A crop-spraying contractor needs a battery-powered multirotor spraying drone for small, steep or wet fields where a tractor can't go. Two people carry it from a pick-up, fill it at the field's edge and fly it all day, one tank per battery. It works in its own spray mist, light rain and dust, from 0 to 40 °C.

The contractor runs the machines itself and pays for their repairs. Branches and hard landings will do damage, so a blade, a nozzle or a whole arm must change singly at the field's edge, with hand tools and no soldering. Batteries change without tools.

The contractor already owns battery packs: 12 cells, 44.4 V, 22 Ah, 6.1 kg, in a hard case 230 × 176 × 68 mm with a handle and a QS12 socket at one end. It also stocks spray tips with a 15 mm flange, coloured to ISO 10625.

The maker is a small drone builder with its own machine shop, and will build 300 a year. It can't make carbon-fibre parts, and its moulds can't hold metal inserts.

| Need | Target or limit |
|---|---|
| Liquid carried | 16 L, 16 kg |
| Spray rate, all nozzles | at least 2.5 L/min |
| Swath | at least 4.5 m |
| Spray line, nozzles blocked | stands 10 bar |
| Mass with battery, tank empty | at most 27 kg |
| Full thrust | at least 1.6 times full weight |
| Charge left after one tank and 2 min of ferrying | at least 25 % |
| One motor lost | controlled descent |
| Width over turning propellers | at most 2.6 m |
| Plan size packed for the road | at most 1.2 × 1.2 m |
| Hard landing, full | twice its weight, nothing bent |

## Design

**1. What it has to lift**

My mass target is 21 kg with the battery in. Without carbon fibre the structure may come out about 3 kg heavier, so I size everything for 24 kg empty and 40 kg full, which is 392 N. The load cases are:
- hover, 65 N per rotor
- full throttle, 120 N per rotor
- a landing at twice the weight, 785 N on four legs

**2. Six rotors inside 2.6 m**

- Four rotors would fit as 1.03 m propellers and have the most disc area, but losing one motor means a crash.
- Eight would have less disc area than six in the same 2.6 m (2.8 against 3.1 m²), with two more arms to break.
- Six leave four working when a failed rotor's opposite is shut down.

I take 736 mm (29 inch) propellers on a circle of 814 mm radius. Neighbouring discs clear each other by 814 − 736 = 78 mm, and the width is 2 × (814 + 368) = 2,364 mm.

**3. Direct drive, sealed on top**

Hover takes about 2.5 N m at 2,900 rpm. A geared motor would be smaller but adds a gearbox to seal and service. An 81 × 18 mm outrunner of 100 rpm/V is rated at 3 N m and peaks at 6, against about 4.5 at full throttle. That draws 4.5 / 0.095 = 47 A from an 80 A controller.

Thrust runs from the bell to the shaft's head, then through a circlip and the lower bearing to a shoulder in the base. No glue line in the motor carries it. Air enters through the base and leaves by ten slots under the bell's rim, so the top can stay shut against rain.

**4. Blades that swing**

Each blade turns on a 12 mm steel sleeve clamped between a hub bar and a plate, both of 7075-T6. It folds for transport, gives way to a branch and changes with one bolt and locknut. Blades are moulded PA6-GF30. At full throttle each pulls about 0.075 kg × 0.15 m × (408 rad/s)² = 1.9 kN on its eye. The eye is 30 mm wide and 12 mm thick, which keeps the mean tension beside the hole to 1,900 / (17.8 × 12) = 9 MPa. At the hole's edge it peaks at an estimated 36 MPa. An eye only 6 mm thick would see twice as much, which is high for nylon, and a blade that tore off could kill. So the eye is thick and tapers into the thinner root. Nylon moulded 12 mm thick can hide voids, so the eyes have to be tested before anyone flies the craft.

**5. Arms without carbon**

The root is a 38 mm square, so the clamp itself keeps the arm from rolling; a round root would need a key. An A356 casting carries the square and blends to 35 mm round. Beyond the fold a 35 × 1.2 mm 6061-T6 tube is enough: 120 N × 308 mm / 1,041 mm³ = 36 MPa, against about 275 at yield. The casting's highest nominal stress is where it has just become round: 120 N × 504 mm / 1,480 mm³ = 41 MPa.

Stiffness stays open. I estimate 4.5 mm of rise at full thrust and a natural frequency near 22 Hz. The rotors turn at 48 Hz in a loaded hover, so they pass through it on every start. How hard the arms then shake must be measured before release, and their walls thickened if it upsets the flight controller.

**6. A fold that closes like a pipe union**

Folding downward would swing the nozzle rods in among the legs, so the arms fold sideways by 110° on a 6 mm pin. The rotor axes then lie 490 mm from the centre, and the craft packs into about 1.1 m.

A fluted collar, M45 × 2, pulls two butt faces together. It comes free in 5.5 turns, moves back 27 mm in all and stays on the arm. A greased O-ring drags on it but doesn't lock it. A disc spring holds the folded arm by friction, but only against 4 N at the pod, so the road calls for a strap, which isn't in the model yet.

Hand-tightening at 3 N m gives only about 3 / (0.2 × 0.045) = 330 N of preload. Full thrust puts 120 × 378 = 45 N m on the joint, about 1.1 kN across its 42.5 mm head. Above the preload, the butt faces begin to part and the collar's thread and flange carry the pull. Wear there has to be tested, once a preload that keeps the faces shut, and a spanner to reach it, are worked out. Hover alone pulls 65 × 378 / 42.5 = 580 N, and a collar that shook loose would let its arm fold in flight, so each needs a sprung catch that locks it shut. This need is missed: the model has no catch, and nobody may fly the craft without one. Still to be worked out are where it sits, how it holds against vibration, and how a gloved hand lifts it clear of the collar's turns and of the fold.

**7. A hub made of clamps**

Two 2 mm aluminium plates sandwich six pairs of extruded channels, which grip the roots. Each arm's moment, taken at the inner clamp screws, becomes a push and a pull in the plates: 120 × 700 / 48 = 1.75 kN. The channels' 0.5 mm gap stays open so that the screws squeeze the root. ASA shells with rubber seals are to keep spray off the hub's electronics, but the nose grommet has one 6 mm bore for two thinner leads and needs a hole for each.

**8. Tank, battery and legs in one load path**

The battery lies in a channel in the tank's top. Set on top of the tank, it would fill the gap where the hoses run under the hub, and the legs would have to grow. The channel takes about 5 L out of the tank's outline.

The tank is rotationally moulded HDPE with a 2.5 mm wall. It hangs on four M6 bolts from two braces clamped to the legs, and the legs stand under four root clamps. Two thirds of its weight therefore reaches four arms without crossing the thin hub plates; the two arms without legs lift the rest through them.

Since our moulds can't hold inserts, 14 blind brass ones are pressed hot into moulded sockets, and none pierces the wet wall. Shrinkage scatters their positions, so the tray's and braces' slots take up 3 mm, and the pump's and flow meter's feet 1.5 mm.

**9. Spray from under the rotors**

A boom would be one more thing to fold and break. Instead a nozzle hangs under each rotor, in its downwash, on a rubber mount that yields to crops. Six size 015 tips at 2 bar pass 6 × 0.57 × √(2 / 2.76) = 2.9 L/min; the pump gives 3.5. A sprung diaphragm in each nozzle stops drips.

**10. Wiring and hoses**

Each arm has one sheathed cable with a plug that passes the fold's 23 mm bore, so an arm unplugs without soldering. Loose coils in the inner arm give slack for folding. Push-in fittings join the 8 and 6 mm hoses. The battery plug carries 250 A, and 400 A at peak; full throttle draws about 290 A, so it is for seconds only.

**How the pieces are made at 300 a year**

- Hub plates: laser-cut sheet, no tool.
- Clamps, brackets and pods: sawn from extrusions of constant section, then milled or drilled.
- Inner arms: 1,800 a year pay for a wax tool with a long core.
- Fold sockets, collars and motor parts: turned, then milled where needed.
- Blades, lids, noses, tees, nozzle bodies and caps: injection moulded, with draft. Cap and nozzle threads are cut on the lathe, which spares unscrewing cores.
- Canopy and lower shell: vacuum formed and trimmed.
- Skids and braces: tube bent in temper T4, then aged to T6.
- Bought: motor kits, bearings, controllers, avionics, pump, flow meter, fittings, tips and fasteners.

**Assembly**

1. Build motors, propellers, nozzles and folds; bond and peg the arms.
2. Clamp on the pods, draw in the cables, plug in the motors and add the rods.
3. Fit lower clamps and board to the bottom plate, lay in the arms, and close with upper clamps and top plate.
4. Add lower shell, battery leads, hatch and avionics.
5. Fit legs, then the tank with pump, tray and braces; run the hoses.
6. Close the canopy, fit the propellers, slide in the battery and plug it in last.

To change an arm, pull the battery plug, take off canopy and hatch, unplug its power lead, signal lead and hose, loosen six clamp screws, remove one retaining screw and pull the arm out.

**Check against the brief**

- 16 L: to be tested by filling. The outline gives about 16 L to the neck, with almost no air space.
- Spray rate: to be tested; 2.9 L/min if the pump holds 2 bar at the tips.
- Swath: to be tested; I expect 5 to 8 m.
- 10 bar: to be tested. Pump and hose fittings are rated for it; hoses, pump connectors and nozzles still have to show it.
- Mass: about 24.5 kg expected, to be weighed. The 0.5 kg above what I sized for adds 1.3 % to the loads, which changes no verdict here.
- Thrust: 6 × 119 / 392 = 1.8 estimated, to be tested.
- Charge left: 4,900 W in hover is 110 A. Spraying and ferrying take 7.5 min, or 13.8 Ah, which leaves 37 %. To be flown.
- One motor lost: to be tested. Four rotors give 476 N against 392, but can't control yaw separately, so the flight controller must be able to let the heading drift.
- Width: met, 2.36 m.
- Packed size: met, 2 × (490 + 46) = 1,072 mm over the folded motors, about 1.1 m in all.
- Hard landing: to be tested. Level on four legs, a leg sees at most 196 N × 213 mm / 417 mm³ = 100 MPa, below yield. Steep fields make landings on two legs likely, which double that. A 1.5 mm wall would then see 392 N × 213 mm / 296 mm³ = 282 MPa and could bend, so the legs' 18 mm tube has a 2.5 mm wall: 392 N × 213 mm / 417 mm³ = 200 MPa, below yield, for 0.4 kg more. The nylon tees are unproven. The leg sockets' flanges and M3 screws have to be tested at that load too. Each screw on the hub's side sees about 392 N × 213 mm / (2 × 23 mm) = 1.8 kN and yields near 2.3, which leaves little for prying by the flange, so larger screws and thicker flanges have to be worked out first.
- Mist, rain, dust, 0 to 40 °C: not shown. The motors are open to the air and the phase plugs need seals; then the whole craft must pass spray, dust, cold and heat tests.
- Carrying: about 12 kg for each of two people, to be tried.
- Battery and tips: both fit, the 176 mm pack in a 186 mm channel and the 15 mm flange in a 15.7 mm cap bore. Two straps and a plug release the pack without tools.
- Repairs: met for nozzles and complete arms. A blade changes singly only if the spare matches its partner's weight within 0.2 g, so we mark each blade with its weight and sort the spares by it. The arm's own joints are bonded, so a bent tube costs more than a tube.

Weakest spots: the fold's unlocked collars and light preload, the nylon blade eyes and the arms' low natural frequency.

design.py (build123d, millimetres) builds the pieces and their assembly, and ends with product, the parts list, where each made piece names the folder of its shop programs. Its other words: bodies: what moves as one, the first standing still; joins: how the copies of a body hold; joints: a tree, each at 0 in the pose drawn; stops: copies that meet at the end of a range; cables: drawn only; order: each copy with the way it comes from, and how far; show: about six seconds of the product at work; carries: the load of its use; yearly: how many are made in a year; spec: the ratings, loads, sizes and flows of such a product; drives: what moves each axis; tools: tool points with their payload; balances: it walks, flies, swims or balances. Part 1 of 4:

FILE: design.py
"""Folding six-rotor spraying drone, 16 litres, with 29 inch propellers. The nose, with the filler, is +x."""

import functools
import math

from build123d import *


# Layout. Each arm has its own frame: x outward from the hub's centre, z = 0 on the arm's axis.
ARM_Z = 518
ROTOR_R = 814
ARM_ANGLES = [30 + 60 * k for k in range(6)]
SIDE_ANGLES = [60 * k for k in range(6)]
LEG_ARMS = [0, 2, 3, 5]
ROTOR_ANGLES = [119, 12, 50, 126, -16, 88]
BLADE_LAG = [(7, -6), (0, 0), (5, -4), (-5, 6), (0, 0), (6, -6)]
SPIN = [-1, 1, -1, 1, -1, 1]  # seen from above; 1 is anticlockwise

# Screws, by thread. All are A2 stainless, blackened where they show; those without a locknut take medium threadlocker in metal.
PITCH = {2.5: 0.45, 3: 0.5, 4: 0.7, 6: 1}
CLEAR = {2.5: 2.9, 3: 3.4, 4: 4.5, 6: 6.6}
CORE = {2.5: 2.05, 3: 2.5, 4: 3.3, 6: 5}
SOCKET_HEAD = {3: (5.5, 3, 2.5), 4: (7, 4, 3), 6: (10, 6, 5)}  # ISO 4762: across, high, key
BUTTON_HEAD = {2.5: (4.7, 1.4, 1.5), 3: (5.7, 1.65, 2), 4: (7.6, 2.2, 2.5), 6: (10.5, 3.3, 4)}  # ISO 7380: across, high, key
LOCKNUT = {3: (5.5, 2.4, 4), 4: (7, 3.2, 5), 6: (10, 5.2, 7)}  # ISO 10511: across flats, hexagon, over all
TAPPING_D, TAPPING_L, TAPPING_PILOT, TAPPING_HEAD = 3.5, 9.5, 2.7, (6.6, 2.9)
GLUE_GAP, BOND_GAP, PLUG_GRIP = 0.05, 0.3, 0.04  # on turned seats, on cast and raw tube ends, in connectors
WAVE_T, WAVE_PRELOAD = 0.3, 0.3  # wave washers: their sheet, and how far they stand into what they press
DRAFT = 1.5

# Canopy: a twelve-sided skirt under a dome, with a spine from nose to tail. It meets the lower shell in a sealed seam at the arms' axes.
CANOPY_Z = 0.5
CANOPY_ARM, CANOPY_SIDE, CANOPY_CORNER, CANOPY_DRAFT = 174, 168, 14, 3
CANOPY_WALL = 1.5
DOME_R, DOME_TOP, SHOULDER_R = 232, 112, 7
SPINE_R, SPINE_TOP, SPINE_HALF, SPINE_CROWN, SPINE_FLANK, CREASE_R = 200, 124, 55, 3, 40, 12
SEAL_NECK, SEAL_LIP, SEAL_T, SEAL_CORNER, SEAL_SQUEEZE = 2, 4, 1.5, 9, 0.3
RIM_SEAL_T, RIM_SEAL_DOWN, RIM_SEAL_UP = 1.2, 6, 2.5
CANOPY_SCREW_Y, CANOPY_SCREW_Z = 36, 7

# Root clamps
ROOT, ROOT_CORNER = 38, 6
CLAMP_W, CLAMP_H = 50, 23
CLAMP_GAP, CLAMP_PLAY = 0.5, 0.3  # the gap stays open, so that the screws squeeze the root
CLAMP_FROM, CLAMP_TO = 104, 207
CLAMP_ROWS, CLAMP_SCREW_Y, MOUTH_ROW = (114, 158), 22, 192  # the inner rows
CLAMP_TAP_TOP, CLAMP_TAP_BOTTOM = 11, 8
WINDOW_X, WINDOW_L, WINDOW_W, WINDOW_R = 148, 30, 28, 5
RETAIN_X = 124

# Hub plates, lower shell and posts
PLATE_T, PLATE_ARM, PLATE_SIDE, PLATE_CORNER = 2, 166, 161, 8
PLATE_WINDOW_X, PLATE_WINDOW, PLATE_EYE_D, PLATE_VOID_R, PLATE_VOID_D = 138, (38, 30, 8), 136, 118, 48
HATCH_T, HATCH_ARM, HATCH_SIDE, HATCH_GAP = 3, 84, 88, 1
HATCH_SLOTS, HATCH_SLOT = [(-54, 0), (54, 0)], (44, 14)
SCALLOP_DEPTH, SCALLOP_W = 16, 56
POST_R, POST_AF, POST_STUD, BOARD_LIFT, SHELL_LIFT = 80, 5.5, 6, 8, 6
SHELL_KNEE, SHELL_SLOPE, SHELL_EDGE = -2.5, 65, 3  # under the bottom plate
POLE_Y, MAIN_LEAD_D, LEAD_BEND = 12, 11, 33  # 4 AWG silicone leads
LEAD_HOLES, LEAD_HOLE, PUMP_LEAD_HOLE = [(-135, -POLE_Y), (-135, POLE_Y)], 16, (146, 0)
GROMMET_HOLE, GROMMET_BORE, GROMMET_RIM, GROMMET_LIP = 12, 6, 1.5, 2
PLATE_GROMMET_HOLE, PLATE_GROMMET_BORE = 18, 15
ARM_CABLE_D, SLACK_FROM, SLACK_R, SLACK_PITCH, SLACK_TURNS = 9, 150, 10, 90, 2  # the loose coil gives each arm's cable 40 mm for the fold
BRACKET_L, BRACKET_T, BRACKET_H, BRACKET_HEEL, BRACKET_SCREW_X, BRACKET_PITCH, BRACKET_STEP = 20, 5, 35, 146, 152, 8, (1.6, 26)

# Electrics
BOARD_APOTHEM, BOARD_T, BOARD_CORNER, BOARD_WASHER = 76, 2, 6, (3.2, 7, 1)
XT90_X, XT90_PITCH, XT90_PIN, XT90_BODY, XT90_DEPTH, XT90_GRIP = 56, 10.9, 3.8, (24.6, 20.8, 10.5), 10, 15  # Amass XT90PW
BATTERY_PADS, BATTERY_PAD_HOLE = [(-25, -POLE_Y), (-25, POLE_Y)], 10
TERMINAL, TERMINAL_TAP, LUG_TONGUE, LUG_BARREL = (16, 12), 10, (14, 2), (11, 12, 32)  # the barrel: across, from, to
SIGNAL_HEADER, CONTROL_HEADER, PUMP_OUTLET, MODULE_OUTLET = (64, 22), (34, 0), (12, 20), (12, -20)
CONTROLLER, MODULE, BUS_HUB, RADIO, RECEIVER = (72, 46, 18), (35, 53, 15), (36, 50, 14), (40, 50, 13), (56, 15)
AVIONICS_R, PUMP_BOX, PUMP_BOX_X = 120, (34, 47, 24), 118
MAST_X, MAST_H, MAST_D, MAST_FOOT = 99, 35, 6, (18, 3)  # under the nose of the spine, away from the battery leads
BATTERY, BATTERY_X, BATTERY_EDGE = (230, 176, 68), -14, 6  # two stacks of six cells in a hard case
HANDLE_ROOM, HANDLE_BAR, HANDLE_Z = (30, 76), 8, 56
MAIN_PLUG, MAIN_PLUG_Z = ((44, 16, 16), (48, 20, 34)), 18  # QS12; nose and grip: wide, high, long
LEAD_PLUG_NOSE, LEAD_PLUG_FLAT, LEAD_PLUG, PUMP_PLUG_Y = (8, 6), 1, (12, 20), 10
TRAY_T, TRAY_W, TRAY_SCREWS, TRAY_SLOT, TRAY_SLOT_PITCH, TRAY_SINK = 5, 160, (150, 72), (126, 34), 48, (15, 3.5)
TRAY_SCREW_SLOT, TRAY_WASHER = (7, 5), (4.3, 12, 1)  # ISO 7093 M4 washers on slots, which take up the scatter of the tank's shrinkage
RAMP_W, RAMP_L, RAMP_ANGLE, RAMP_TOE = 80, 14, 30, 0.4
MAT_X, MAT_W, MAT_T, MAT_PROUD = 96, 20, 1, 0.3
STRAP_Y, STRAP_W, STRAP_T, STRAP_GROOVE = 60, 25, 1.2, (28, 1.5)

# Arms and fold joints; x of the sockets counts from the hinge
TUBE_D, TUBE_WALL = 35, 1.2
ROOT_FROM, BLEND_FROM, BLEND_TO = 112, 215, 310
ROOT_WALL, SPIGOT_WALL, SPIGOT_L, DRAIN_X, DRAIN_D = 1.5, 1.8, 34, 212, 3
BUNG_T, BUNG_SQUEEZE, BUNG_SLIT = 8, 0.5, 0.5
FOLD_X, FOLD_ANGLE = 436, 110
SLEEVE_D, FORK_BACK, TONGUE_END = 39, -82, 70
FORK_SCREW_X, TONGUE_SCREWS, PEG_SCREW, PEG_HOLE = -79, (52, 62), 2.5, 2.6
LOCK_THREAD, LOCK_PITCH, LOCK_THREAD_L, LOCK_RELIEF, LOCK_TRAVEL = 45, 2, 13, (-4, -1), 27
HEAD_D, HEAD_WAIST, COLLAR_BORE, COLLAR_FLANGE, FLANGE_PLAY = 42.5, (37, -31, -18), 42.8, 4, 0.2
CABLE_BORE, CABLE_Y, SOCKET_HOLLOW, FORK_WEB, TUBE_SEAT = 23, -4.5, 33, 16, 26  # an XT90 plug passes the bore
PIN_D, PIN_L, PIN_Y, PIN_PLAY, PIN_PRESS = 6, 28, 12.5, 0.04, 0.02  # ISO 8734 pin
KNUCKLE_TIP, KNUCKLE_W, KNUCKLE_ROUND, KNUCKLE_RELIEF, RELIEF_Y, RELIEF_R, FORK_SLOT = 6, 16, 4, 11, 3.2, 3, 11.5
STOP_L, STOP_R = 10, 5  # the flat on the knuckle's back, and its run-out
HINGE_WASHER, DISC_SPRING, DISC_FREE, DISC_FITTED = (6.1, 12, 0.5), (6.2, 12.5, 0.7), 1, 0.8  # DIN 988 and DIN 2093 A 12.5
ORING_BORE, ORING_CORD, ORING_X, ORING_GROOVE, ORING_ROOT = 39, 2, -34.5, 2.6, 39.4
LEAD_IN_L, LEAD_IN_ANGLE, LOCK_CORE = 2, 20, 43.2  # the greased O-ring passes the thread's core (7H) and is led into the collar's bore as ISO 3601-2 asks
COLLAR_BACK, COLLAR_FRONT = -44, 12
COLLAR_D, COLLAR_END_D, COLLAR_END_L, FLUTES, FLUTE_D, FLUTE_DEPTH = 50, 47.8, 5, 14, 8, 1
LEAD_SLOT_X, LEAD_SLOT, LEAD_LIP, LEAD_RISE = 672, (30, 16), 1.5, 42
BAND_X, BAND_X_INNER, BAND_W, BAND_T, HOSE_DROP = 518, 318, 3, 1.2, 32

# Motor pods; x counts from the rotor's axis
POD_BACK, POD_FRONT, POD_W, POD_TOP, POD_GAP = -74, 34, 54, 28, 1
POD_WALL, POD_LAND, POD_CAP_D, POD_KEEL, POD_KEEL_W = 2, 6.5, 42, 24, 20
CHANNEL_W, CHANNEL_FLOOR = 36, 20.5
POD_SCREW_Y, MOTOR_SCREW_X, POD_CLAMP_XS, LID_SCREW_X, SPOT_D = 22, 11, (-54, 0), -66, 7.5
DOWEL_X, DOWEL_D, DOWEL_L = -27, 4, 6  # ISO 2338 pin
NOSE_L, NOSE_HALF, NOSE_TOP, NOSE_CHIN, NOSE_RAKE, NOSE_WALL, NOSE_DRAFT, NOSE_TAP = 19, 18.5, 23, 4, 32, 2, 2, 8
NOSE_FILLET = NOSE_WALL / 2  # inside corners; the outside ones are one wall larger
LID_WALL, LID_H, LID_HOOD_TO, LID_NOTCH, LID_GAP = 2, 9, -47.5, (12, 3.5), 0.4
ESC, ESC_PAD, ESC_X = (100, 34, 1.6), 1, -20
ESC_FET, ESC_FET_Y, ESC_HEAD, ESC_CABLE_Z = (9, 7, 2.4), 13, (12, 30, 12), 26.5
PHASE_PLUG, PHASE_PLUG_Z, PHASE_PITCH, PHASE_LEAD_D = ((15, 5, 6), (18, 7, 8)), 26.8, 5, 4  # nose and grip: wide, high, long
PHASE_BEND, LID_PHASE_NOTCH = 12, (18, 3.5)

# Motors, 81 x 18; z counts from the pod's top
BASE_D, BASE_T, BELL_D, BELL_FROM, BELL_TOP, BELL_EDGE = 86, 3, 92, 4, 32, 1.5
PEDESTAL_D, PEDESTAL_TOP = 42, 41
STATOR_D, STATOR_BORE, STATOR_Z, STATOR_H, STATOR_LEDGE, SLOTS = 81, 56, 8, 18, 60, 36
COIL_FROM, COIL_TO, COIL_W, COIL_HEAD, TOOTH_W = 31.5, 39, 5, 2.5, 2.8
RING_D, RING_WALL, RING_OVER, MAGNETS, MAGNET_W, AIR_GAP = 89, 1.6, 0.5, 40, 5.2, 0.4
BELL_ROOM_D, BELL_CEILING = 84, 30.5
VENTS, VENT_Z, VENT_H, VENT_CUTTER, VENT_CUTTER_R = 10, 27.3, 3, 25, 49.5
SHAFT_D, BEARING_D, BEARING_W, BEARING_RACE, BEARING_Z, BEARING_LEDGE = 12, 24, 6, 15.8, 3.5, 21  # bearing 6901
BEARING_SEAT, BEARING_SLIP, JOURNAL = BEARING_D - 0.01, BEARING_D + 0.02, SHAFT_D + 0.006  # K6 below, G6 above, and k5
BEARING_BALL, BEARING_SPACER, BEARING_WAVE = 3.2, (12.1, 15.5), (19.5, 23.6, 1.2)
SHAFT_END, SHAFT_SEAT, SHAFT_PRESS, SHAFT_HEAD, SHAFT_HEAD_H, SHAFT_BORE = 0.6, 15, 0.04, 19, 2, (7, 36)
CIRCLIP_GROOVE, CIRCLIP_SLOT, CIRCLIP_T, CIRCLIP_B, CIRCLIP_LUG = 11.5, 1.1, 1, 1.8, 3.3  # DIN 471 12 x 1
MOTOR_TAP, PHASE_SLOT_X, PHASE_SLOT = 9, -39, (16, 17, 3.5)  # the slot opens through the flange's rim, toward the phase plug
BASE_POCKET, BASE_POCKET_FLOOR, BASE_WELLS, BASE_WELL_D, BASE_INLETS = (29, 51), 13.5, 20, 10, 36.5

# Propellers
PROP_R, PIVOT_R, PROP_CIRCLE = 368, 33, 31
BAR_T, BAR_END_D, BAR_MIDDLE_D, BAR_BLEND, BAR_POST_D, TOP_PLATE_T, ACCESS_D = 5, 24, 44, 12, 7, 3, 7.5
EYE_D, EYE_T, BLADE_WASHER = 30, 12, (12.2, 24, 1)
PIVOT_HOLE, EYE_BORE, BLADE_SLEEVE, BLADE_WAVE = 6.2, 12.2, (6.1, 12, 15), (12.5, 20, 1)
BOLT_SINK = (11, 1)  # the blade bolts' heads are sunk, so that their ends pass through the locknuts
BLADE_SWING, BLADE_STOW = 110, 84
BLADE_EDGE, BLADE_CAMBER, BLADE_CONE = 0.6, 0.04, 0.7
# From the pivot: leading edge, trailing edge, pitch, thickness, and how far the section has become an aerofoil
BLADE_ROWS = [(0, 14, -14, 0, 11, 0), (15, 14, -14, 0, 10, 0), (27, 14.4, -15.5, 2, 8.7, 0.15), (43, 16.5, -24.5, 12, 7, 0.6), (61, 20, -39, 19, 5.3, 1), (82, 22, -45, 20, 4.9, 1),
              (116, 22, -43, 17, 4.4, 1), (164, 21, -37, 13, 3.7, 1), (222, 19, -30, 10, 3, 1), (280, 16, -22, 8, 2.4, 1), (315, 13, -18, 7, 2, 1), (PROP_R - PIVOT_R, 8, -16, 7, 1.5, 1)]

# Drop rods and nozzles; z counts from the arm's axis
ROD_X, ROD_D, ROD_WALL, ROD_TOP, ROD_END = 10, 16, 2, -30, -152
MOUNT_FLANGE, MOUNT_SCREW_X, MOUNT_FLARE, MOUNT_D, MOUNT_END, MOUNT_GRIP = (43, 26, 3), 16.5, (24.5, 9), 20.5, -83, 0.6
MOUNT_BUSH = (4.5, 7, 0.5)
HOSE_SLOT_Z, HOSE_SLOT = -100, (30, 8)
CUP_D, CUP_DEPTH, CUP_FLOOR, CUP_PLAY = 20.5, 14, 2.5, 0.25
CUP_SCREW_Z, CUP_BOSS_D, CUP_BOSS_H = -142, 7, 4
NOZZLE_COLUMN, NOZZLE_SPIGOT, NOZZLE_INLET, NOZZLE_OUTLET = 10.5, (11.4, 8), 2.4, 3  # the spigot and passages
CARTRIDGE, CARTRIDGE_COLLAR = (8.2, 10), (10.5, 4)  # push-in cartridge for 6 mm tube
VALVE_Z, VALVE_THREAD, VALVE_FROM, VALVE_FACE = -171, 20, 5, 22
VALVE_ROOM, VALVE_FLOOR, VALVE_SEAT, VALVE_FEED = 14.5, 6.5, 6, 5.2
VALVE_CAP_D, VALVE_CAP_FROM, VALVE_KNOB_D, VALVE_END, CAP_WALL = 24, 13, 13, 34, 2
DIAPHRAGM, DIAPHRAGM_BUTTON, SQUEEZE = (17.5, 1.2), (8, 1), 0.27
SPRING_D, SPRING_WIRE, SPRING_COILS, SPRING_FREE = 7, 0.6, 5, 13
TIP_THREAD, TIP_FROM, TIP_FACE, STRAINER_ROOM, NOZZLE_PITCH = 18, -182, -197, 11, 1.5
TIP_FLANGE, TIP_D, TIP_L, STRAINER = (15, 2.5), 12, 9, (9, 10, 1.5)  # ISO 10625 spray tip
GREEN_CAP_D, GREEN_CAP_TOP, GREEN_CAP_END, GRIP_RIB = 23.5, -187, -207, (2, 1.6)
RELIEF_STEP = 0.3
UNION_X, UNION_Z, UNION_TILT, UNION_L = -43, -62, 18, 38
HOSE_D, MAIN_HOSE_D, FITTING_D, FITTING_REACH, FITTING_DEPTH, FITTING_LUG = 6, 8, 14, 22, 14, (8, 13)
TEE_AT, CROSS_Y = (50, 0), 120

# Skids, in the product's frame
LEG_R, LEG_D, LEG_WALL, LEG_BEND = 192, 18, 2.5, 50
KNEE_Z, SKID_X, SKID_Y = 422, 327, 236
FOAM_D, FOAM_BORE, FOAM_FROM, FOAM_L = 34, 17, 111, 144
SOCKET_FLANGE, SOCKET_SCREW_X, SOCKET_W, SOCKET_CORNER, SOCKET_H, SOCKET_BOLT_Z, SOCKET_PLAY = (28, 50, 4), 9, 24, 8, 40, -18, 0.3
BRACE_Z, BRACE_D, BRACE_WALL, BRACE_BEND, BRACE_START = 286, 16, 1.5, 48, 12
TEE_WALL, TEE_L, TEE_REACH, TEE_GAP, TEE_BOLT_Y, TEE_BOSS_D, TEE_BOSS_H = 2.6, 26, 34, 0.8, 24, 8, 12.5
TEE_PEG, TEE_PEG_L = 3.2, 2.2
TEE_EAR_X, TEE_EAR_Y, TEE_EAR_H, TEE_PILOT, TEE_PILOT_H, TEE_SCREW_L = 4.5, -15.5, 3.6, 2.9, 10.5, 13

# Tank, in the product's frame. Rows of its core, which the edge radius swells: z, tail, nose, half width, corner
TANK_ROWS = [(178, -66, 58, 50, 10), (223, -136, 102, 104, 30), (268, -178, 146, 150, 52), (318, -187, 178, 150, 52), (375, -136, 128, 122, 24)]
TANK_EDGE = 21
TANK_WALL = 2.5
BAY_HALF, BAY_FLOOR, BAY_NOSE, BAY_CORNER, BAY_RIM = 93, 310, 114, 12, 7
FILLER_AT, FILLER_TILT, SPOUT_D, SPOUT_BEND, SPOUT_TURN, SPOUT_STRAIGHT, SPOUT_RUN, SPOUT_EDGE, SPOUT_BLEND = (236, 0, 405), 13, 102, 58, 40, 9, 110, 6, 10
FILLER_NECK = (90, 84, 76, 19)  # flange, thread, bore, height
OUTLET_NECK = (44, 32, 22, 18)
NECK_FLANGE, NECK_PITCH, NECK_RELIEF, GASKET_T, GASKET_SQUEEZE = 3, 2, 3, 2, 0.3
FILLER_CAP_D, FILLER_RIBS, CAP_TOP, CAP_DISH = 90, 24, 3, (62, 0.8)
VENT_D, VENT_BORE, VENT_FLANGE, VENT_BEAD, VENT_L = 4, 1.8, 6.5, 5, 7
OUTLET_CAP_D, PORT_THREAD, PORT_PITCH, PORT_BOSS, PORT_L = 37.5, 13.16, 1.337, 19, 9  # G1/4 port
ELBOW_HEX, ELBOW_HEX_H, ELBOW_STUD, ELBOW_DROP = 16, 5.5, 7, 15.5
FILTER, FILTER_FLANGE, FILTER_SEAT = (20, 40), (25, 2), (25.3, 1.9)
MOUNT_X, MOUNT_SPACER, MOUNT_SLOT_L = 85, (6.4, 12, 10), 9
INSERTS = {6: (13, 14, 10), 4: (9, 10, 7.5)}  # by thread: across the knurl's root, long, tapped
INSERT_GROOVE, INSERT_GRIP, INSERT_ROOM = (1.2, 2), 0.04, 1
SADDLE_L, SADDLE_W, SADDLE_T, SADDLE_WRAP = 20, 14, 6, 3
WELD_PILOT_L, NECK_PILOT_WALL = 2, 2  # what centres a neck while it is spin-welded
PUMP_AT, PUMP_FEET, PUMP_FOOT_T, PUMP_AXIS = (0, 18), (40, 56), 2.5, 27
PUMP_CAN, PUMP_CASE, PUMP_HEAD, PUMP_PORT_D, PUMP_PORT_Y = (40, 56), (44, 22), (22, 44, 44), 10, 32
PUMP_SHAFT, PUMP_ARMATURE, PUMP_WOBBLE = 5, (27, 30), (24, 6, 6)
METER, METER_PORT, METER_FOOT_X, METER_FOOT_Y = (30, 26), 26, 22, 11
FOOT_HOLE, FOOT_WASHER = 5.5, (4.3, 9, 0.8)  # pump and flow meter are ordered with feet for M5, and float on M4 screws under ISO 7089 washers

# Worked out from the sizes above
UP, DOWN = (Align.CENTER, Align.CENTER, Align.MIN), (Align.CENTER, Align.CENTER, Align.MAX)
HUB = Pos(0, 0, ARM_Z)
ARMS = [HUB * Rot(0, 0, a) for a in ARM_ANGLES]
SIDES = [HUB * Rot(0, 0, a) for a in SIDE_ANGLES]
PLATE_TOP = CLAMP_H + PLATE_T
BOARD_Z = -CLAMP_H + BOARD_LIFT
HATCH_POST = CLAMP_H - BOARD_Z - BOARD_T - BOARD_WASHER[2]
SHELL_DEPTH = SHELL_LIFT + CANOPY_WALL
FITTING_Z = -PLATE_TOP - SHELL_DEPTH - FITTING_LUG[1]
LIMIT_X = ROOT_FROM - SOCKET_HEAD[3][0] / 2
ARM_TIP = FOLD_X + FORK_BACK + SPIGOT_L
TUBE_FROM, TUBE_TO = FOLD_X + TUBE_SEAT, ROTOR_R + POD_FRONT
FORK_SCREWS = (FORK_SCREW_X, COLLAR_BACK - LOCK_TRAVEL - BUTTON_HEAD[PEG_SCREW][0] / 2)  # the second one stops the open collar
STATOR_TOP = STATOR_Z + STATOR_H
BLADE_Z = BAR_T + BLADE_WAVE[2] + BLADE_WASHER[2] + EYE_T / 2
TOP_PLATE_Z = BAR_T + BLADE_SLEEVE[2]
NOSE_SCREWS = [(s * (POD_W / 2 - 4.5), (POD_GAP + POD_LAND) / 2) for s in (-1, 1)]
MOTOR_SCREWS = [(i * MOTOR_SCREW_X, j * POD_SCREW_Y) for i in (-1, 1) for j in (-1, 1)]
PROP_SCREWS = [(PROP_CIRCLE / 2 * math.cos(math.radians(a)), PROP_CIRCLE / 2 * math.sin(math.radians(a))) for a in (45, 135, 225, 315)]
CAP_UNDER = -POD_GAP / 2 - POD_LAND
DIAPHRAGM_BACK = VALVE_FACE + DIAPHRAGM[1] - SQUEEZE
SPRING_FROM = VALVE_FACE + DIAPHRAGM[1] + DIAPHRAGM_BUTTON[1]
SPRING_L = VALVE_END - CAP_WALL - SPRING_FROM
TANK_HALF = TANK_ROWS[2][3] + TANK_EDGE
BRACE_Y = TANK_HALF + MOUNT_SPACER[2] + SADDLE_T + BRACE_D / 2
LEG_TOP = Vector(LEG_R * math.cos(math.radians(30)), -LEG_R * math.sin(math.radians(30)), ARM_Z - CLAMP_H - SOCKET_FLANGE[2])
KNEE, FOOT = Vector(LEG_TOP.X, LEG_TOP.Y, KNEE_Z), Vector(SKID_X, -SKID_Y, FOAM_D / 2)
LEG_WAY = (FOOT - KNEE).normalized()
TEE_POINT = KNEE + LEG_WAY * ((BRACE_Z - KNEE_Z) / LEG_WAY.Z)
BRACE_WAY = Vector(LEG_WAY.Y, -LEG_WAY.X, 0).normalized()
BRACE_CORNER = TEE_POINT + BRACE_WAY * ((-BRACE_Y - TEE_POINT.Y) / BRACE_WAY.Y)
FILLER = Pos(FILLER_AT) * Rot(0, FILLER_TILT, 0)
OUTLET = Pos(0, 0, TANK_ROWS[0][0] - TANK_EDGE) * Rot(180, 0, 0)
BATTERY_Z = TRAY_T + MAT_PROUD


def pairs(xs, y):
    return [(x, s * y) for x in xs for s in (-1, 1)]


def corners(length, width):
    return pairs((-length / 2, length / 2), width / 2)


def turn(points, angles):
    """The points, repeated about the hub's centre."""
    return [(v.X, v.Y) for a in angles for v in (Vector(p).rotate(Axis.Z, a) for p in points)]


def across(point):
    """The point's twin at the other end of the craft."""
    return Vector(-point.X, point.Y, point.Z)


def profile(points, plane=Plane.XZ):
    """A closed outline on a plane; a third number at a point rounds that corner."""
    area = sum(a[0] * b[1] - a[1] * b[0] for a, b in zip(points, points[1:] + points[:1]))
    with BuildSketch(plane) as sketch:
        with BuildLine():
            Polyline(*[p[:2] for p in points[:: 1 if area > 0 else -1]], close=True)
        make_face()
        for p in points:
            if len(p) > 2:
                fillet(sketch.vertices().sort_by_distance((p[0], p[1], 0))[0], p[2])
    return sketch.sketch


def both_sides(half):
    """An outline that is symmetric about its upright axis."""
    return half + [(-p[0], *p[1:]) for p in reversed(half)]


def twelve(arm, side, corner, z=0):
    """The hub's outline: six sides that face the arms, six between them."""
    half = 2 * side - arm * math.sqrt(3)
    return profile([(*p, corner) for p in turn([(arm, -half), (arm, half)], ARM_ANGLES)], Plane.XY.offset(z))


def holes(places, d, depth, plane=Plane.XY):
    """Holes that go down into the plane."""
    with Locations(*[plane.location * Pos(p) for p in places]):
        Cylinder(d / 2, depth, align=DOWN, mode=Mode.SUBTRACT)


def blind_taps(places, d, depth, plane=Plane.XY):
    holes(places, d, depth, plane)
    holes(places, CORE[d], depth + 3 * PITCH[d], plane)


def facing(origin, normal, x_dir=None):
    return Plane(origin=origin, z_dir=normal, x_dir=x_dir)


def below(z):
    """The underside at z, for holes that go up."""
    return Plane(origin=(0, 0, z), x_dir=(1, 0, 0), z_dir=(0, 0, -1))


def lean(height, angle=DRAFT):
    return height * math.tan(math.radians(angle))


def cap_bore(d, pitch, mouth, seat):
    """A cap's threaded bore from its seat to its mouth; the thread's relief ends just short of the seat."""
    core, step = d / 2 - 0.55 * pitch - 0.3, seat - math.copysign(RELIEF_STEP, seat - mouth)
    return [(core - 0.05, seat), (core, step), (d / 2, step), (d / 2, mouth)]


def grip_ribs(d, count, z_from, z_to):
    """Ribs round a cap, drafted toward z_to."""
    width, height = GRIP_RIB
    with BuildPart() as ribs:
        with BuildSketch(Plane.XY.offset(z_from)):
            with PolarLocations(d / 2 + height / 2 - 0.7, count):
                Rectangle(height + 1.4, width)
        extrude(amount=z_to - z_from, taper=DRAFT)
    return ribs.part


# Hub


@functools.cache
def canopy_body(inset=0, sink=0):
    """The canopy as a solid, `inset` inside its skin, carried on `sink` below its rim."""
    with BuildPart() as dome:
        with Locations(Pos(0, 0, DOME_TOP - DOME_R) * Rot(0, 90, 0) * Rot(0, 0, 180)):
            Sphere(DOME_R - inset)
        top = SPINE_R - inset
        shift = inset * math.tan(math.radians(SPINE_FLANK / 2 - 3))
        crease = (SPINE_HALF - shift, top - SPINE_CROWN)
        foot = (crease[0] + SPINE_R / 2, crease[1] - lean(SPINE_R / 2, SPINE_FLANK))
        with BuildSketch(Plane(origin=(0, 0, SPINE_TOP - SPINE_R), x_dir=(0, 1, 0), z_dir=(0, 0, 1))) as section:
            with BuildLine():
                ThreePointArc((-crease[0], crease[1]), (0, top), crease)
                Polyline(crease, foot, (foot[0], 0), (-foot[0], 0), (-foot[0], foot[1]), (-crease[0], crease[1]))
            make_face()
            fillet(section.vertices().group_by(Axis.Y)[-1], CREASE_R - inset)
        revolve(axis=Axis((0, 0, SPINE_TOP - SPINE_R), (0, 1, 0)))
    with BuildPart() as body:
        rings = [(z, inset + lean(z, CANOPY_DRAFT)) for z in (-sink, SPINE_TOP + 10)]
        loft([twelve(CANOPY_ARM - less, CANOPY_SIDE - less, CANOPY_CORNER - inset, z) for z, less in rings], ruled=True)
        add(dome.part, mode=Mode.INTERSECT)
        skirt = [f for f in body.faces() if abs(f.normal_at().Z - math.sin(math.radians(CANOPY_DRAFT))) < 0.02 and f.bounding_box().min.Z < 1]
        shoulder = [e for f in skirt for e in f.edges() if e.bounding_box().min.Z > 10]
        fillet(shoulder, SHOULDER_R - inset)
    return body.part


def canopy_wall(z):
    """On the skirt's side that faces +x, at the screw's place and the height z over the arms' axes; z points out."""
    return Pos(CANOPY_SIDE - lean(z - CANOPY_Z, CANOPY_DRAFT), CANOPY_SCREW_Y, z) * Rot(0, 90 - CANOPY_DRAFT, 0)


def arm_notches(depth):
    with BuildPart() as notches:
        with PolarLocations(CANOPY_ARM, 6, ARM_ANGLES[0]):
            Box(30, CLAMP_W + 2 * SEAL_NECK, depth, align=UP)
    return notches.part


NOTCH_DEPTH = CLAMP_H + SEAL_NECK - CANOPY_Z


def make_canopy():
    with BuildPart() as canopy:
        add(canopy_body())
        add(canopy_body(CANOPY_WALL, 5), mode=Mode.SUBTRACT)
        add(arm_notches(NOTCH_DEPTH), mode=Mode.SUBTRACT)
        with Locations(*[Pos(0, 0, -CANOPY_Z) * Rot(0, 0, a) * canopy_wall(CANOPY_SCREW_Z) for a in SIDE_ANGLES]):
            Cylinder(CLEAR[3] / 2, 10, mode=Mode.SUBTRACT)
    return canopy.part


SEAL = Pos(CANOPY_ARM, 0, 0) * Rot(0, -CANOPY_DRAFT, 0) * Plane.YZ.location


def make_arm_seal():
    """Lines a notch of the canopy or, upside down, of the lower shell; y is up, and z points out along the arm."""
    half, high = CLAMP_W / 2, CLAMP_H
    with BuildPart() as seal:
        extrude(profile(both_sides([(half + SEAL_LIP, 0), (half + SEAL_LIP, high + SEAL_LIP + 1, SEAL_CORNER)]), Plane.XY), SEAL_T)
        extrude(profile(both_sides([(half + SEAL_NECK, 0), (half + SEAL_NECK, high + SEAL_NECK - 0.1, 2)]), Plane.XY), -CANOPY_WALL)
        extrude(profile(both_sides([(half - SEAL_SQUEEZE, 0), (half - SEAL_SQUEEZE, high - SEAL_SQUEEZE, 2)]), Plane.XY), 2 * CANOPY_WALL, both=True, mode=Mode.SUBTRACT)
    return seal.part


def make_rim_seal():
    """A T-section from one arm to the next: its web is squeezed between the rims, and its back lies inside them."""
    outer, inner, back = (twelve(CANOPY_ARM - less, CANOPY_SIDE - less, CANOPY_CORNER - less) for less in (0, CANOPY_WALL, CANOPY_WALL + RIM_SEAL_T))
    apex = CLAMP_W + 2 * SEAL_NECK
    with BuildPart() as seal:
        extrude(outer - back, RIM_SEAL_T / 2, both=True)
        extrude(Pos(0, 0, -RIM_SEAL_DOWN) * (inner - back), RIM_SEAL_DOWN + RIM_SEAL_UP)
        extrude(profile([(apex, 0), *pairs([apex + CANOPY_SIDE], lean(CANOPY_SIDE, 30))], Plane.XY), RIM_SEAL_DOWN, both=True, mode=Mode.INTERSECT)
    return seal.part


SHELL_RIM = PLATE_TOP - CANOPY_Z


def shell_body(inset=0, rise=0):
    """The lower shell as a solid, `inset` inside its skin, carried on `rise` above its rim; z = 0 under the bottom plate."""
    knee = lean(SHELL_RIM - SHELL_KNEE, CANOPY_DRAFT)
    rings = [(inset - SHELL_DEPTH, knee + lean(SHELL_DEPTH + SHELL_KNEE, SHELL_SLOPE) + lean(inset, 45 - SHELL_SLOPE / 2)),
             (SHELL_KNEE + lean(inset, (SHELL_SLOPE - CANOPY_DRAFT) / 2), knee + inset), (SHELL_RIM + rise, inset - lean(rise, CANOPY_DRAFT))]
    with BuildPart() as body:
        loft([twelve(CANOPY_ARM - less, CANOPY_SIDE - less, CANOPY_CORNER - inset, z) for z, less in rings], ruled=True)
        fillet([edge for edge in body.edges() if edge.bounding_box().max.Z < 0 and edge.bounding_box().size.Z < 0.1], SHELL_EDGE - inset)
    return body.part


POSTS = turn([(POST_R, 0)], SIDE_ANGLES)
FITTINGS = [(TEE_AT[0], y) for y in (-CROSS_Y, TEE_AT[1], CROSS_Y)]
PLATE_SCREWS = turn(pairs(CLAMP_ROWS, CLAMP_SCREW_Y), ARM_ANGLES)
LIMIT_SCREWS = turn([(LIMIT_X, 0)], ARM_ANGLES)
BRACKET_SCREWS = turn([(BRACKET_SCREW_X, CANOPY_SCREW_Y + s * BRACKET_PITCH / 2) for s in (-1, 1)], SIDE_ANGLES)


def make_lower_shell():
    with BuildPart() as shell:
        add(shell_body())
        add(shell_body(CANOPY_WALL, 2), mode=Mode.SUBTRACT)
        add(Pos(0, 0, SHELL_RIM - NOTCH_DEPTH) * arm_notches(NOTCH_DEPTH), mode=Mode.SUBTRACT)
        holes(POSTS, CLEAR[3], SHELL_DEPTH)
        holes(FITTINGS, TAPPING_D + 0.5, SHELL_DEPTH)
        holes(LEAD_HOLES, LEAD_HOLE, SHELL_DEPTH)
        holes([PUMP_LEAD_HOLE], GROMMET_HOLE, SHELL_DEPTH)
    return shell.part


def plate_blank():
    """The outline that both plates share, with a window at each clamp."""
    with BuildSketch() as blank:
        add(twelve(PLATE_ARM, PLATE_SIDE, PLATE_CORNER))
        with PolarLocations(PLATE_WINDOW_X, 6, ARM_ANGLES[0]):
            RectangleRounded(*PLATE_WINDOW, mode=Mode.SUBTRACT)
    return blank.sketch


def make_bottom_plate():
    with BuildPart() as plate:
        extrude(plate_blank(), PLATE_T)
        top = Plane.XY.offset(PLATE_T)
        holes(PLATE_SCREWS + BRACKET_SCREWS + LIMIT_SCREWS + POSTS, CLEAR[3], PLATE_T, top)
        holes([(0, 0)], PLATE_EYE_D, PLATE_T, top)
        holes(turn([(PLATE_VOID_R, 0)], SIDE_ANGLES[1:3] + SIDE_ANGLES[4:]), PLATE_VOID_D, PLATE_T, top)
        holes([*LEAD_HOLES, PUMP_LEAD_HOLE], PLATE_GROMMET_HOLE, PLATE_T, top)
    return plate.part


def make_top_plate():
    with BuildPart() as plate:
        with BuildSketch():
            add(plate_blank())
            with PolarLocations(PLATE_SIDE + SCALLOP_DEPTH, 2):
                RectangleRounded(4 * SCALLOP_DEPTH, SCALLOP_W, SCALLOP_DEPTH / 2, mode=Mode.SUBTRACT)
            add(twelve(HATCH_ARM + HATCH_GAP, HATCH_SIDE + HATCH_GAP, PLATE_CORNER + HATCH_GAP), mode=Mode.SUBTRACT)
        extrude(amount=PLATE_T)
        holes(PLATE_SCREWS, CLEAR[3], PLATE_T, Plane.XY.offset(PLATE_T))
    return plate.part


def make_hatch():
    with BuildPart() as hatch:
        with BuildSketch():
            add(twelve(HATCH_ARM, HATCH_SIDE, PLATE_CORNER))
            with Locations(*HATCH_SLOTS):
                SlotOverall(*HATCH_SLOT, rotation=90, mode=Mode.SUBTRACT)
        extrude(amount=-HATCH_T)
        holes(POSTS, CLEAR[3], HATCH_T)
    return hatch.part


CLAMP_SECTION = both_sides([(CLAMP_W / 2, CLAMP_H, 2), (CLAMP_W / 2, CLAMP_GAP / 2), ((ROOT + CLAMP_PLAY) / 2, CLAMP_GAP / 2), ((ROOT + CLAMP_PLAY) / 2, ROOT / 2, ROOT_CORNER)])
CLOSING_SCREWS = pairs((*CLAMP_ROWS, MOUTH_ROW), CLAMP_SCREW_Y)
SOCKET_SCREWS = pairs((-SOCKET_SCREW_X, SOCKET_SCREW_X), CLAMP_SCREW_Y)


def clamp_channel():
    with BuildPart() as channel:
        extrude(profile(CLAMP_SECTION, Plane.YZ.offset(CLAMP_FROM)), CLAMP_TO - CLAMP_FROM, dir=(1, 0, 0))
        with BuildSketch(Plane.XY.offset(CLAMP_H)):
            with Locations((WINDOW_X, 0)):
                RectangleRounded(WINDOW_L, WINDOW_W, WINDOW_R)
        extrude(amount=-CLAMP_H, mode=Mode.SUBTRACT)
    return channel.part


def make_upper_clamp():
    with BuildPart() as clamp:
        add(clamp_channel())
        top = Plane.XY.offset(CLAMP_H)
        holes(CLOSING_SCREWS, CLEAR[3], CLAMP_H, top)
        holes([(RETAIN_X, 0)], 3, CLAMP_H, top)
    return clamp.part


def make_lower_clamp():
    """Drawn back up, like the upper one; it is fitted upside down."""
    with BuildPart() as clamp:
        add(clamp_channel())
        back = Plane.XY.offset(CLAMP_H)
        holes(CLOSING_SCREWS, CORE[3], CLAMP_H, back)
        holes(CLOSING_SCREWS, 3, CLAMP_TAP_TOP, below(CLAMP_GAP / 2))
        holes(pairs(CLAMP_ROWS, CLAMP_SCREW_Y), 3, CLAMP_TAP_BOTTOM, back)
        blind_taps([(LEG_R + x, y) for x, y in SOCKET_SCREWS], 3, CLAMP_TAP_BOTTOM, back)
        holes([(LIMIT_X, 0)], 3, CLAMP_H, back)
    return clamp.part


# The bracket's upright stands back from the rim seal; its pad bears on the canopy
BRACKET_TOE = CANOPY_SIDE - CANOPY_WALL - lean(BRACKET_STEP[1] - CLAMP_H - CANOPY_Z, CANOPY_DRAFT)
BRACKET_SECTION = [(BRACKET_HEEL, 0), (BRACKET_TOE - BRACKET_STEP[0], 0), (BRACKET_TOE - BRACKET_STEP[0], BRACKET_STEP[1]), (BRACKET_TOE, BRACKET_STEP[1]),
                   (BRACKET_TOE - lean(BRACKET_H - BRACKET_STEP[1], CANOPY_DRAFT), BRACKET_H, 1), (BRACKET_TOE - BRACKET_T, BRACKET_H, 1), (BRACKET_TOE - BRACKET_T, BRACKET_T, 2), (BRACKET_HEEL, BRACKET_T, 1)]
BRACKET_FACE = Pos(0, -CANOPY_SCREW_Y, CLAMP_H) * canopy_wall(CANOPY_SCREW_Z) * Pos(0, 0, 0.1 - CANOPY_WALL)


def make_canopy_bracket():
    with BuildPart() as bracket:
        extrude(profile(BRACKET_SECTION), BRACKET_L / 2, both=True)
        holes(pairs([BRACKET_SCREW_X], BRACKET_PITCH / 2), 3, BRACKET_T, below(0))
        holes([(0, 0)], 3, 2 * BRACKET_T, Plane(BRACKET_FACE))
    return bracket.part


XT90_PINS = turn(pairs([XT90_X], XT90_PITCH / 2), ARM_ANGLES)


def board_outline():
    return profile([(*p, BOARD_CORNER) for p in turn([(BOARD_APOTHEM / math.cos(math.radians(30)), 0)], SIDE_ANGLES)], Plane.XY)


def make_distribution_board():
    with BuildPart() as board:
        extrude(board_outline(), BOARD_T)
        top = Plane.XY.offset(BOARD_T)
        holes(POSTS, 3.2, BOARD_T, top)
        holes(XT90_PINS, XT90_PIN, BOARD_T, top)
        holes(BATTERY_PADS, BATTERY_PAD_HOLE, BOARD_T, top)
    return board.part


# Arms


def square_ring(x, size, corner):
    """A rounded square that stands on a corner."""
    with BuildSketch(Plane.YZ.offset(x)) as ring:
        RectangleRounded(size, size, corner, rotation=45)
    return ring.sketch


def round_ring(x, d):
    """A circle in eight arcs, to blend with a rounded square."""
    stops = [90 * k + a for k in range(4) for a in (-18, 18)]
    with BuildSketch(Plane.YZ.offset(x)) as ring:
        with BuildLine():
            for a, b in zip(stops, stops[1:] + [stops[0] + 360]):
                CenterArc((0, 0), d / 2, a, b - a)
        make_face()
    return ring.sketch


def inner_arm_body():
    with BuildPart() as body:
        extrude(square_ring(ROOT_FROM, ROOT, ROOT_CORNER), BLEND_FROM - ROOT_FROM)
        loft([square_ring(BLEND_FROM, ROOT, ROOT_CORNER), round_ring(BLEND_TO, TUBE_D)], ruled=True)
        extrude(round_ring(BLEND_TO, TUBE_D), ARM_TIP - BLEND_TO)
    return body.part


def inner_arm_core():
    square, corner, bore = ROOT - 2 * ROOT_WALL, ROOT_CORNER - ROOT_WALL, TUBE_D - 2 * SPIGOT_WALL
    with BuildPart() as core:
        loft([square_ring(ROOT_FROM, square, corner), square_ring(BLEND_FROM, square, corner), round_ring(BLEND_TO, bore), round_ring(ARM_TIP, bore)], ruled=True)
    return core.part


ARM_ROLL = Rot(45, 0, 0)  # the inner arm's wax pattern is parted on its diagonal
RETAIN_HOLE = ARM_ROLL.inverse() * Pos(RETAIN_X, 0, ROOT / 2)
DRAIN_HOLE = ARM_ROLL.inverse() * Pos(DRAIN_X, 0, -ROOT / 2) * Rot(180, 0, 0)
SPIGOT_HOLES = [ARM_ROLL.inverse() * Pos(FOLD_X + x, TUBE_D / 2, 0) * Rot(-90, 0, 0) for x in FORK_SCREWS]
ARM_HOLES = [(RETAIN_HOLE, CLEAR[3]), (DRAIN_HOLE, DRAIN_D), *[(place, PEG_HOLE) for place in SPIGOT_HOLES]]


def make_inner_arm():
    with BuildPart() as arm:
        add(inner_arm_body())
        add(inner_arm_core(), mode=Mode.SUBTRACT)
        for place, d in ARM_HOLES:
            with Locations(place):
                Cylinder(d / 2, 10, mode=Mode.SUBTRACT)
    return arm.part


PLUG_Z = BOARD_Z + BOARD_T + XT90_BODY[2] / 2


def make_root_bung():
    """Closed-cell foam on the arm's cable, which shuts the root. The cable is laid in through a slit that the root squeezes shut; z runs along the arm, y is up."""
    size = ROOT - 2 * ROOT_WALL + 2 * BUNG_SQUEEZE
    with BuildPart() as bung:
        with BuildSketch():
            RectangleRounded(size, size, ROOT_CORNER - ROOT_WALL + BUNG_SQUEEZE)
            with Locations((0, PLUG_Z)):
                Circle((ARM_CABLE_D - BUNG_SQUEEZE) / 2, mode=Mode.SUBTRACT)
                Rectangle(BUNG_SLIT, size, align=(Align.CENTER, Align.MIN), mode=Mode.SUBTRACT)
        extrude(amount=BUNG_T)
    return bung.part


def side_screws(xs, r):
    return [Pos(x, r, 0) * Rot(-90, 0, 0) for x in xs]


def along_x(points):
    """A lathe profile of (radius, x) points."""
    return profile([(x, r) for r, x in points], Plane.XY)


# The collar is a union nut. Its conical flange pulls on the fork's head and its thread on the tongue, which draws their butt faces together.
SLEEVE_R, HEAD_R, SEAT_R = SLEEVE_D / 2, HEAD_D / 2, (TUBE_D + BOND_GAP) / 2
CONE_X = COLLAR_BACK + COLLAR_FLANGE - FLANGE_PLAY / 2
FORK_OUTSIDE = [(SLEEVE_R - 0.5, FORK_BACK), (SLEEVE_R, FORK_BACK + 0.5), (SLEEVE_R, CONE_X), (HEAD_R, CONE_X + HEAD_R - SLEEVE_R), (HEAD_R, KNUCKLE_TIP - 1), (HEAD_R - 1, KNUCKLE_TIP)]
FORK_GROOVES = [(ORING_ROOT, ORING_X - ORING_GROOVE / 2, ORING_X + ORING_GROOVE / 2), HEAD_WAIST]
FORK_INSIDE = [(SEAT_R + 0.5, FORK_BACK), (SEAT_R, FORK_BACK + 0.5), (SEAT_R, FORK_BACK + SPIGOT_L), (SOCKET_HOLLOW / 2, FORK_BACK + SPIGOT_L), (SOCKET_HOLLOW / 2, -FORK_WEB)]
TONGUE_OUTSIDE = [(HEAD_R - 2, -KNUCKLE_TIP), (HEAD_R, 2 - KNUCKLE_TIP), (HEAD_R, 0), (LOCK_THREAD / 2, 1), (LOCK_THREAD / 2, LOCK_THREAD_L), (SLEEVE_R, LOCK_THREAD_L + 2),
                  (SLEEVE_R, TONGUE_END - 1), (SLEEVE_R - 0.5, TONGUE_END)]
TONGUE_INSIDE = [(SEAT_R + 0.5, TONGUE_END), (SEAT_R, TONGUE_END - 0.5), (SEAT_R, TUBE_SEAT), (SOCKET_HOLLOW / 2, TUBE_SEAT), (SOCKET_HOLLOW / 2, LOCK_THREAD_L)]
KNUCKLE_Y = CABLE_Y + CABLE_BORE / 2 + 0.5
CHEEKS = (-KNUCKLE_W / 2 - HINGE_WASHER[2], KNUCKLE_W / 2 + HINGE_WASHER[2] + DISC_FITTED)
FOLD_STOP = Pos(0, PIN_Y) * Rot(0, 0, -FOLD_ANGLE) * Pos(-FORK_SLOT, 0)  # the fork's floor, where it meets the folded tongue; y runs along it


def make_fork_socket():
    with BuildPart() as fork:
        revolve(along_x([*FORK_OUTSIDE, (0, KNUCKLE_TIP), (0, -FORK_WEB), *FORK_INSIDE[::-1]]), Axis.X)
        for d, start, end in FORK_GROOVES:
            revolve(along_x([(d / 2, start), (d / 2, end), (HEAD_R, end), (HEAD_R, start)]), Axis.X, mode=Mode.SUBTRACT)
        with Locations((0, KNUCKLE_Y, 0)):
            Box(KNUCKLE_TIP, HEAD_D, HEAD_D, align=(Align.MIN, Align.MAX, Align.CENTER), mode=Mode.SUBTRACT)
        holes([(CABLE_Y, 0)], CABLE_BORE, FORK_WEB, Plane.YZ)
        with Locations((-FORK_SLOT, CABLE_Y, CHEEKS[0])):
            Box(HEAD_D, HEAD_D, CHEEKS[1] - CHEEKS[0], align=Align.MIN, mode=Mode.SUBTRACT)
        with Locations((0, PIN_Y, 0)):
            Cylinder((PIN_D - PIN_PRESS) / 2, HEAD_D, mode=Mode.SUBTRACT)
        with Locations(*side_screws(FORK_SCREWS, SLEEVE_R)):
            Cylinder(PEG_SCREW / 2, 12, mode=Mode.SUBTRACT)
    return fork.part


def make_tongue_socket():
    """The knuckle's inner edge is rounded for the cable, which bends round it when the arm folds. A flat on its back stops the fold on the fork's floor, and spares the thread."""
    with BuildPart() as tongue:
        revolve(along_x([(0, -KNUCKLE_TIP), *TONGUE_OUTSIDE, *TONGUE_INSIDE, (0, LOCK_THREAD_L)]), Axis.X)
        with Locations((0, KNUCKLE_Y, 0)):
            Box(KNUCKLE_TIP, HEAD_D, HEAD_D, align=(Align.MAX, Align.MAX, Align.CENTER), mode=Mode.SUBTRACT)
        holes([(CABLE_Y, 0)], CABLE_BORE, LOCK_THREAD_L, Plane.YZ.offset(LOCK_THREAD_L))
        with BuildSketch(Plane.YZ.offset(KNUCKLE_RELIEF)):
            with Locations(*pairs([RELIEF_Y + HEAD_R], KNUCKLE_W / 2 + HEAD_R)):
                RectangleRounded(HEAD_D, HEAD_D, RELIEF_R)
        extrude(amount=-HEAD_D, mode=Mode.SUBTRACT)
        fillet(tongue.edges().filter_by(Axis.Z).sort_by_distance((-KNUCKLE_TIP, KNUCKLE_Y, 0))[0], KNUCKLE_ROUND)
        with BuildSketch():
            with Locations(FOLD_STOP * Pos(-STOP_R, STOP_L / 2)):
                SlotCenterToCenter(STOP_L, 2 * STOP_R, rotation=90)
        extrude(amount=HEAD_R, both=True, mode=Mode.SUBTRACT)
        with Locations((0, PIN_Y, 0)):
            Cylinder((PIN_D + PIN_PLAY) / 2, HEAD_D, mode=Mode.SUBTRACT)
        with Locations(*side_screws(TONGUE_SCREWS, SLEEVE_R)):
            Cylinder(PEG_SCREW / 2, 12, mode=Mode.SUBTRACT)
    return tongue.part

def fluted_section():
    with BuildSketch() as section:
        Circle(COLLAR_D / 2)
        with PolarLocations(COLLAR_D / 2 - FLUTE_DEPTH + FLUTE_D / 2, FLUTES):
            Circle(FLUTE_D / 2, mode=Mode.SUBTRACT)
    return section.sketch


COLLAR_RISE = (COLLAR_D - COLLAR_END_D) / 2 + 0.3
COLLAR_OUTSIDE = [(COLLAR_END_D / 2, COLLAR_BACK), (COLLAR_END_D / 2, COLLAR_BACK + COLLAR_END_L), (COLLAR_END_D / 2 + COLLAR_RISE, COLLAR_BACK + COLLAR_END_L + COLLAR_RISE),
                  (COLLAR_END_D / 2 + COLLAR_RISE, COLLAR_FRONT - COLLAR_END_L - COLLAR_RISE), (COLLAR_END_D / 2, COLLAR_FRONT - COLLAR_END_L), (COLLAR_END_D / 2, COLLAR_FRONT)]
FLANGE_R = SLEEVE_R + FLANGE_PLAY / 2
COLLAR_INSIDE = [(LOCK_THREAD / 2, COLLAR_FRONT), (LOCK_THREAD / 2, LOCK_RELIEF[1]), (LOCK_THREAD / 2 + 0.1, LOCK_RELIEF[1]), (LOCK_THREAD / 2 + 0.1, LOCK_RELIEF[0]),
                 (COLLAR_BORE / 2 + lean(LEAD_IN_L, LEAD_IN_ANGLE), LOCK_RELIEF[0]), (COLLAR_BORE / 2, LOCK_RELIEF[0] - LEAD_IN_L),
                 (COLLAR_BORE / 2, CONE_X + COLLAR_BORE / 2 - SLEEVE_R), (FLANGE_R, COLLAR_BACK + COLLAR_FLANGE), (FLANGE_R, COLLAR_BACK)]


def make_lock_collar():
    """Its axis is z."""
    with BuildPart() as collar:
        extrude(Pos(0, 0, COLLAR_BACK) * fluted_section(), COLLAR_FRONT - COLLAR_BACK)
        revolve(profile(COLLAR_OUTSIDE + COLLAR_INSIDE), Axis.Z, mode=Mode.INTERSECT)
    return collar.part


DOWEL_HOLE = Pos(ROTOR_R + DOWEL_X, 0, TUBE_D / 2)


def make_outer_tube():
    with BuildPart() as tube:
        with BuildSketch(Plane.YZ.offset(TUBE_FROM)):
            Circle(TUBE_D / 2)
            Circle(TUBE_D / 2 - TUBE_WALL, mode=Mode.SUBTRACT)
        extrude(amount=TUBE_TO - TUBE_FROM)
        with BuildSketch():
            with Locations((LEAD_SLOT_X, 0)):
                SlotOverall(*LEAD_SLOT)
        extrude(amount=TUBE_D, mode=Mode.SUBTRACT)
        with Locations(*side_screws([FOLD_X + x for x in TONGUE_SCREWS], TUBE_D / 2)):
            Cylinder(PEG_HOLE / 2, 10, mode=Mode.SUBTRACT)
        holes([(0, 0)], DOWEL_D + PIN_PLAY, TUBE_D / 2, Plane(DOWEL_HOLE))
    return tube.part


# Pods


def pod_sections():
    """The body's section, with a channel for the speed controller and two voids, and the cap's."""
    side, low, high = POD_W / 2, POD_GAP / 2 + POD_LAND, POD_TOP - POD_LAND
    web, under = CHANNEL_W / 2 + POD_WALL, CHANNEL_FLOOR - POD_WALL
    void = [(side - POD_WALL, low), (side - POD_WALL, high), (web, high), (web, under), (9, under), (18.5, low)]
    with BuildSketch() as body:
        add(profile(both_sides([(side, POD_GAP / 2), (side, POD_TOP, 1.5), (CHANNEL_W / 2, POD_TOP), (CHANNEL_W / 2, CHANNEL_FLOOR)]), Plane.XY))
        Circle(TUBE_D / 2, mode=Mode.SUBTRACT)
        for s in (-1, 1):
            add(profile([(s * y, z, 1) for y, z in void][::s], Plane.XY), mode=Mode.SUBTRACT)
    with BuildSketch() as cap:
        Circle(POD_CAP_D / 2)
        Rectangle(POD_W, -2 * CAP_UNDER)
        Rectangle(POD_KEEL_W, 2 * POD_KEEL)
        Circle(TUBE_D / 2, mode=Mode.SUBTRACT)
        with Locations((0, -POD_GAP / 2)):
            Rectangle(POD_W, POD_W, align=(Align.CENTER, Align.MAX), mode=Mode.INTERSECT)
    return body.sketch, cap.sketch


POD_CLAMP_SCREWS = pairs(POD_CLAMP_XS, POD_SCREW_Y)
LID_SCREWS = pairs([LID_SCREW_X], POD_SCREW_Y + 0.5)
MOUNT_SCREWS = [(ROD_X + s * MOUNT_SCREW_X, 0) for s in (-1, 1)]


def make_pod_body():
    """Its dowel stands in the tube, which sets the rotor upright and keeps the pod from turning or sliding."""
    with BuildPart() as pod:
        extrude(Plane.YZ.offset(POD_BACK) * pod_sections()[0], POD_FRONT - POD_BACK, dir=(1, 0, 0))
        top = Plane.XY.offset(POD_TOP)
        holes(MOTOR_SCREWS, CLEAR[4], POD_TOP, top)
        holes(LID_SCREWS, 3, POD_LAND + 2, top)
        holes([(DOWEL_X, 0)], DOWEL_D - PIN_PRESS, POD_TOP, top)
        holes(POD_CLAMP_SCREWS, 4, POD_LAND + 4, below(POD_GAP / 2))
        blind_taps(NOSE_SCREWS, 3, NOSE_TAP, Plane.YZ.offset(POD_FRONT))
    return pod.part


def make_pod_cap():
    """The motor screws' heads pass through it and bear on the body alone."""
    with BuildPart() as cap:
        extrude(Plane.YZ.offset(POD_BACK) * pod_sections()[1], POD_FRONT - POD_BACK, dir=(1, 0, 0))
        holes(MOTOR_SCREWS, SPOT_D, POD_KEEL)
        holes(POD_CLAMP_SCREWS, CLEAR[4], POD_KEEL)
        holes(POD_CLAMP_SCREWS, SPOT_D, POD_KEEL, Plane.XY.offset(CAP_UNDER))
        holes(MOUNT_SCREWS, 3, POD_KEEL)
    return cap.part


def nose_hood(inset):
    half = NOSE_HALF - inset
    with BuildPart() as hood:
        extrude(profile(both_sides([(half, NOSE_TOP - inset, 5 - inset), (half, inset - POD_CAP_D / 2, half - 3)]), Plane.XY), NOSE_L - inset, dir=(0, 0, 1), taper=NOSE_DRAFT)
        split(bisect_by=Plane(Pos(0, NOSE_CHIN, NOSE_L) * Rot(NOSE_RAKE, 0, 0)).offset(-inset), keep=Keep.BOTTOM)
        fillet([edge for edge in hood.edges() if edge.bounding_box().min.Z > NOSE_WALL], NOSE_FILLET + NOSE_WALL - inset)
    return hood.part


def make_pod_nose():
    """z runs along the arm, y is up."""
    with BuildPart() as nose:
        Box(2 * POD_W, 2 * POD_W, NOSE_WALL, align=UP)
        add(nose_hood(0))
        fillet(nose.edges(Select.NEW), NOSE_FILLET)
        with BuildSketch():
            Circle(POD_CAP_D / 2 + 0.5)
            add(profile(both_sides([(POD_W / 2, CAP_UNDER, 2), (POD_W / 2, POD_TOP, 2)]), Plane.XY))
        extrude(amount=NOSE_L, mode=Mode.INTERSECT)
        add(nose_hood(NOSE_WALL), mode=Mode.SUBTRACT)
        holes(NOSE_SCREWS, CLEAR[3], NOSE_WALL, Plane.XY.offset(NOSE_WALL))
    return nose.part


def lid_hood(inset):
    with BuildPart() as hood:
        with BuildSketch(Plane.XY.offset(POD_TOP)):
            with Locations(((POD_BACK - LID_WALL + LID_HOOD_TO) / 2, 0)):
                RectangleRounded(LID_HOOD_TO - POD_BACK + LID_WALL - 2 * inset, CHANNEL_W + 2 - 2 * inset, 4 - inset)
        extrude(amount=LID_H - inset, taper=5)
        fillet(hood.faces().sort_by(Axis.Z)[-1].edges(), 2.6 - inset)
    return hood.part


def lid_notches():
    """The cable's way through the hood's back, and the phase leads' through its front."""
    with BuildPart() as notches:
        for (width, height), x in ((LID_NOTCH, POD_BACK - 2 * LID_WALL), (LID_PHASE_NOTCH, LID_HOOD_TO - 1.5 * LID_WALL)):
            section = both_sides([(width / 2, POD_TOP), (width / 2 - lean(height, 5), POD_TOP + height, 2)])
            extrude(profile(section, Plane.YZ.offset(x)), 3 * LID_WALL, dir=(1, 0, 0))
    return notches.part
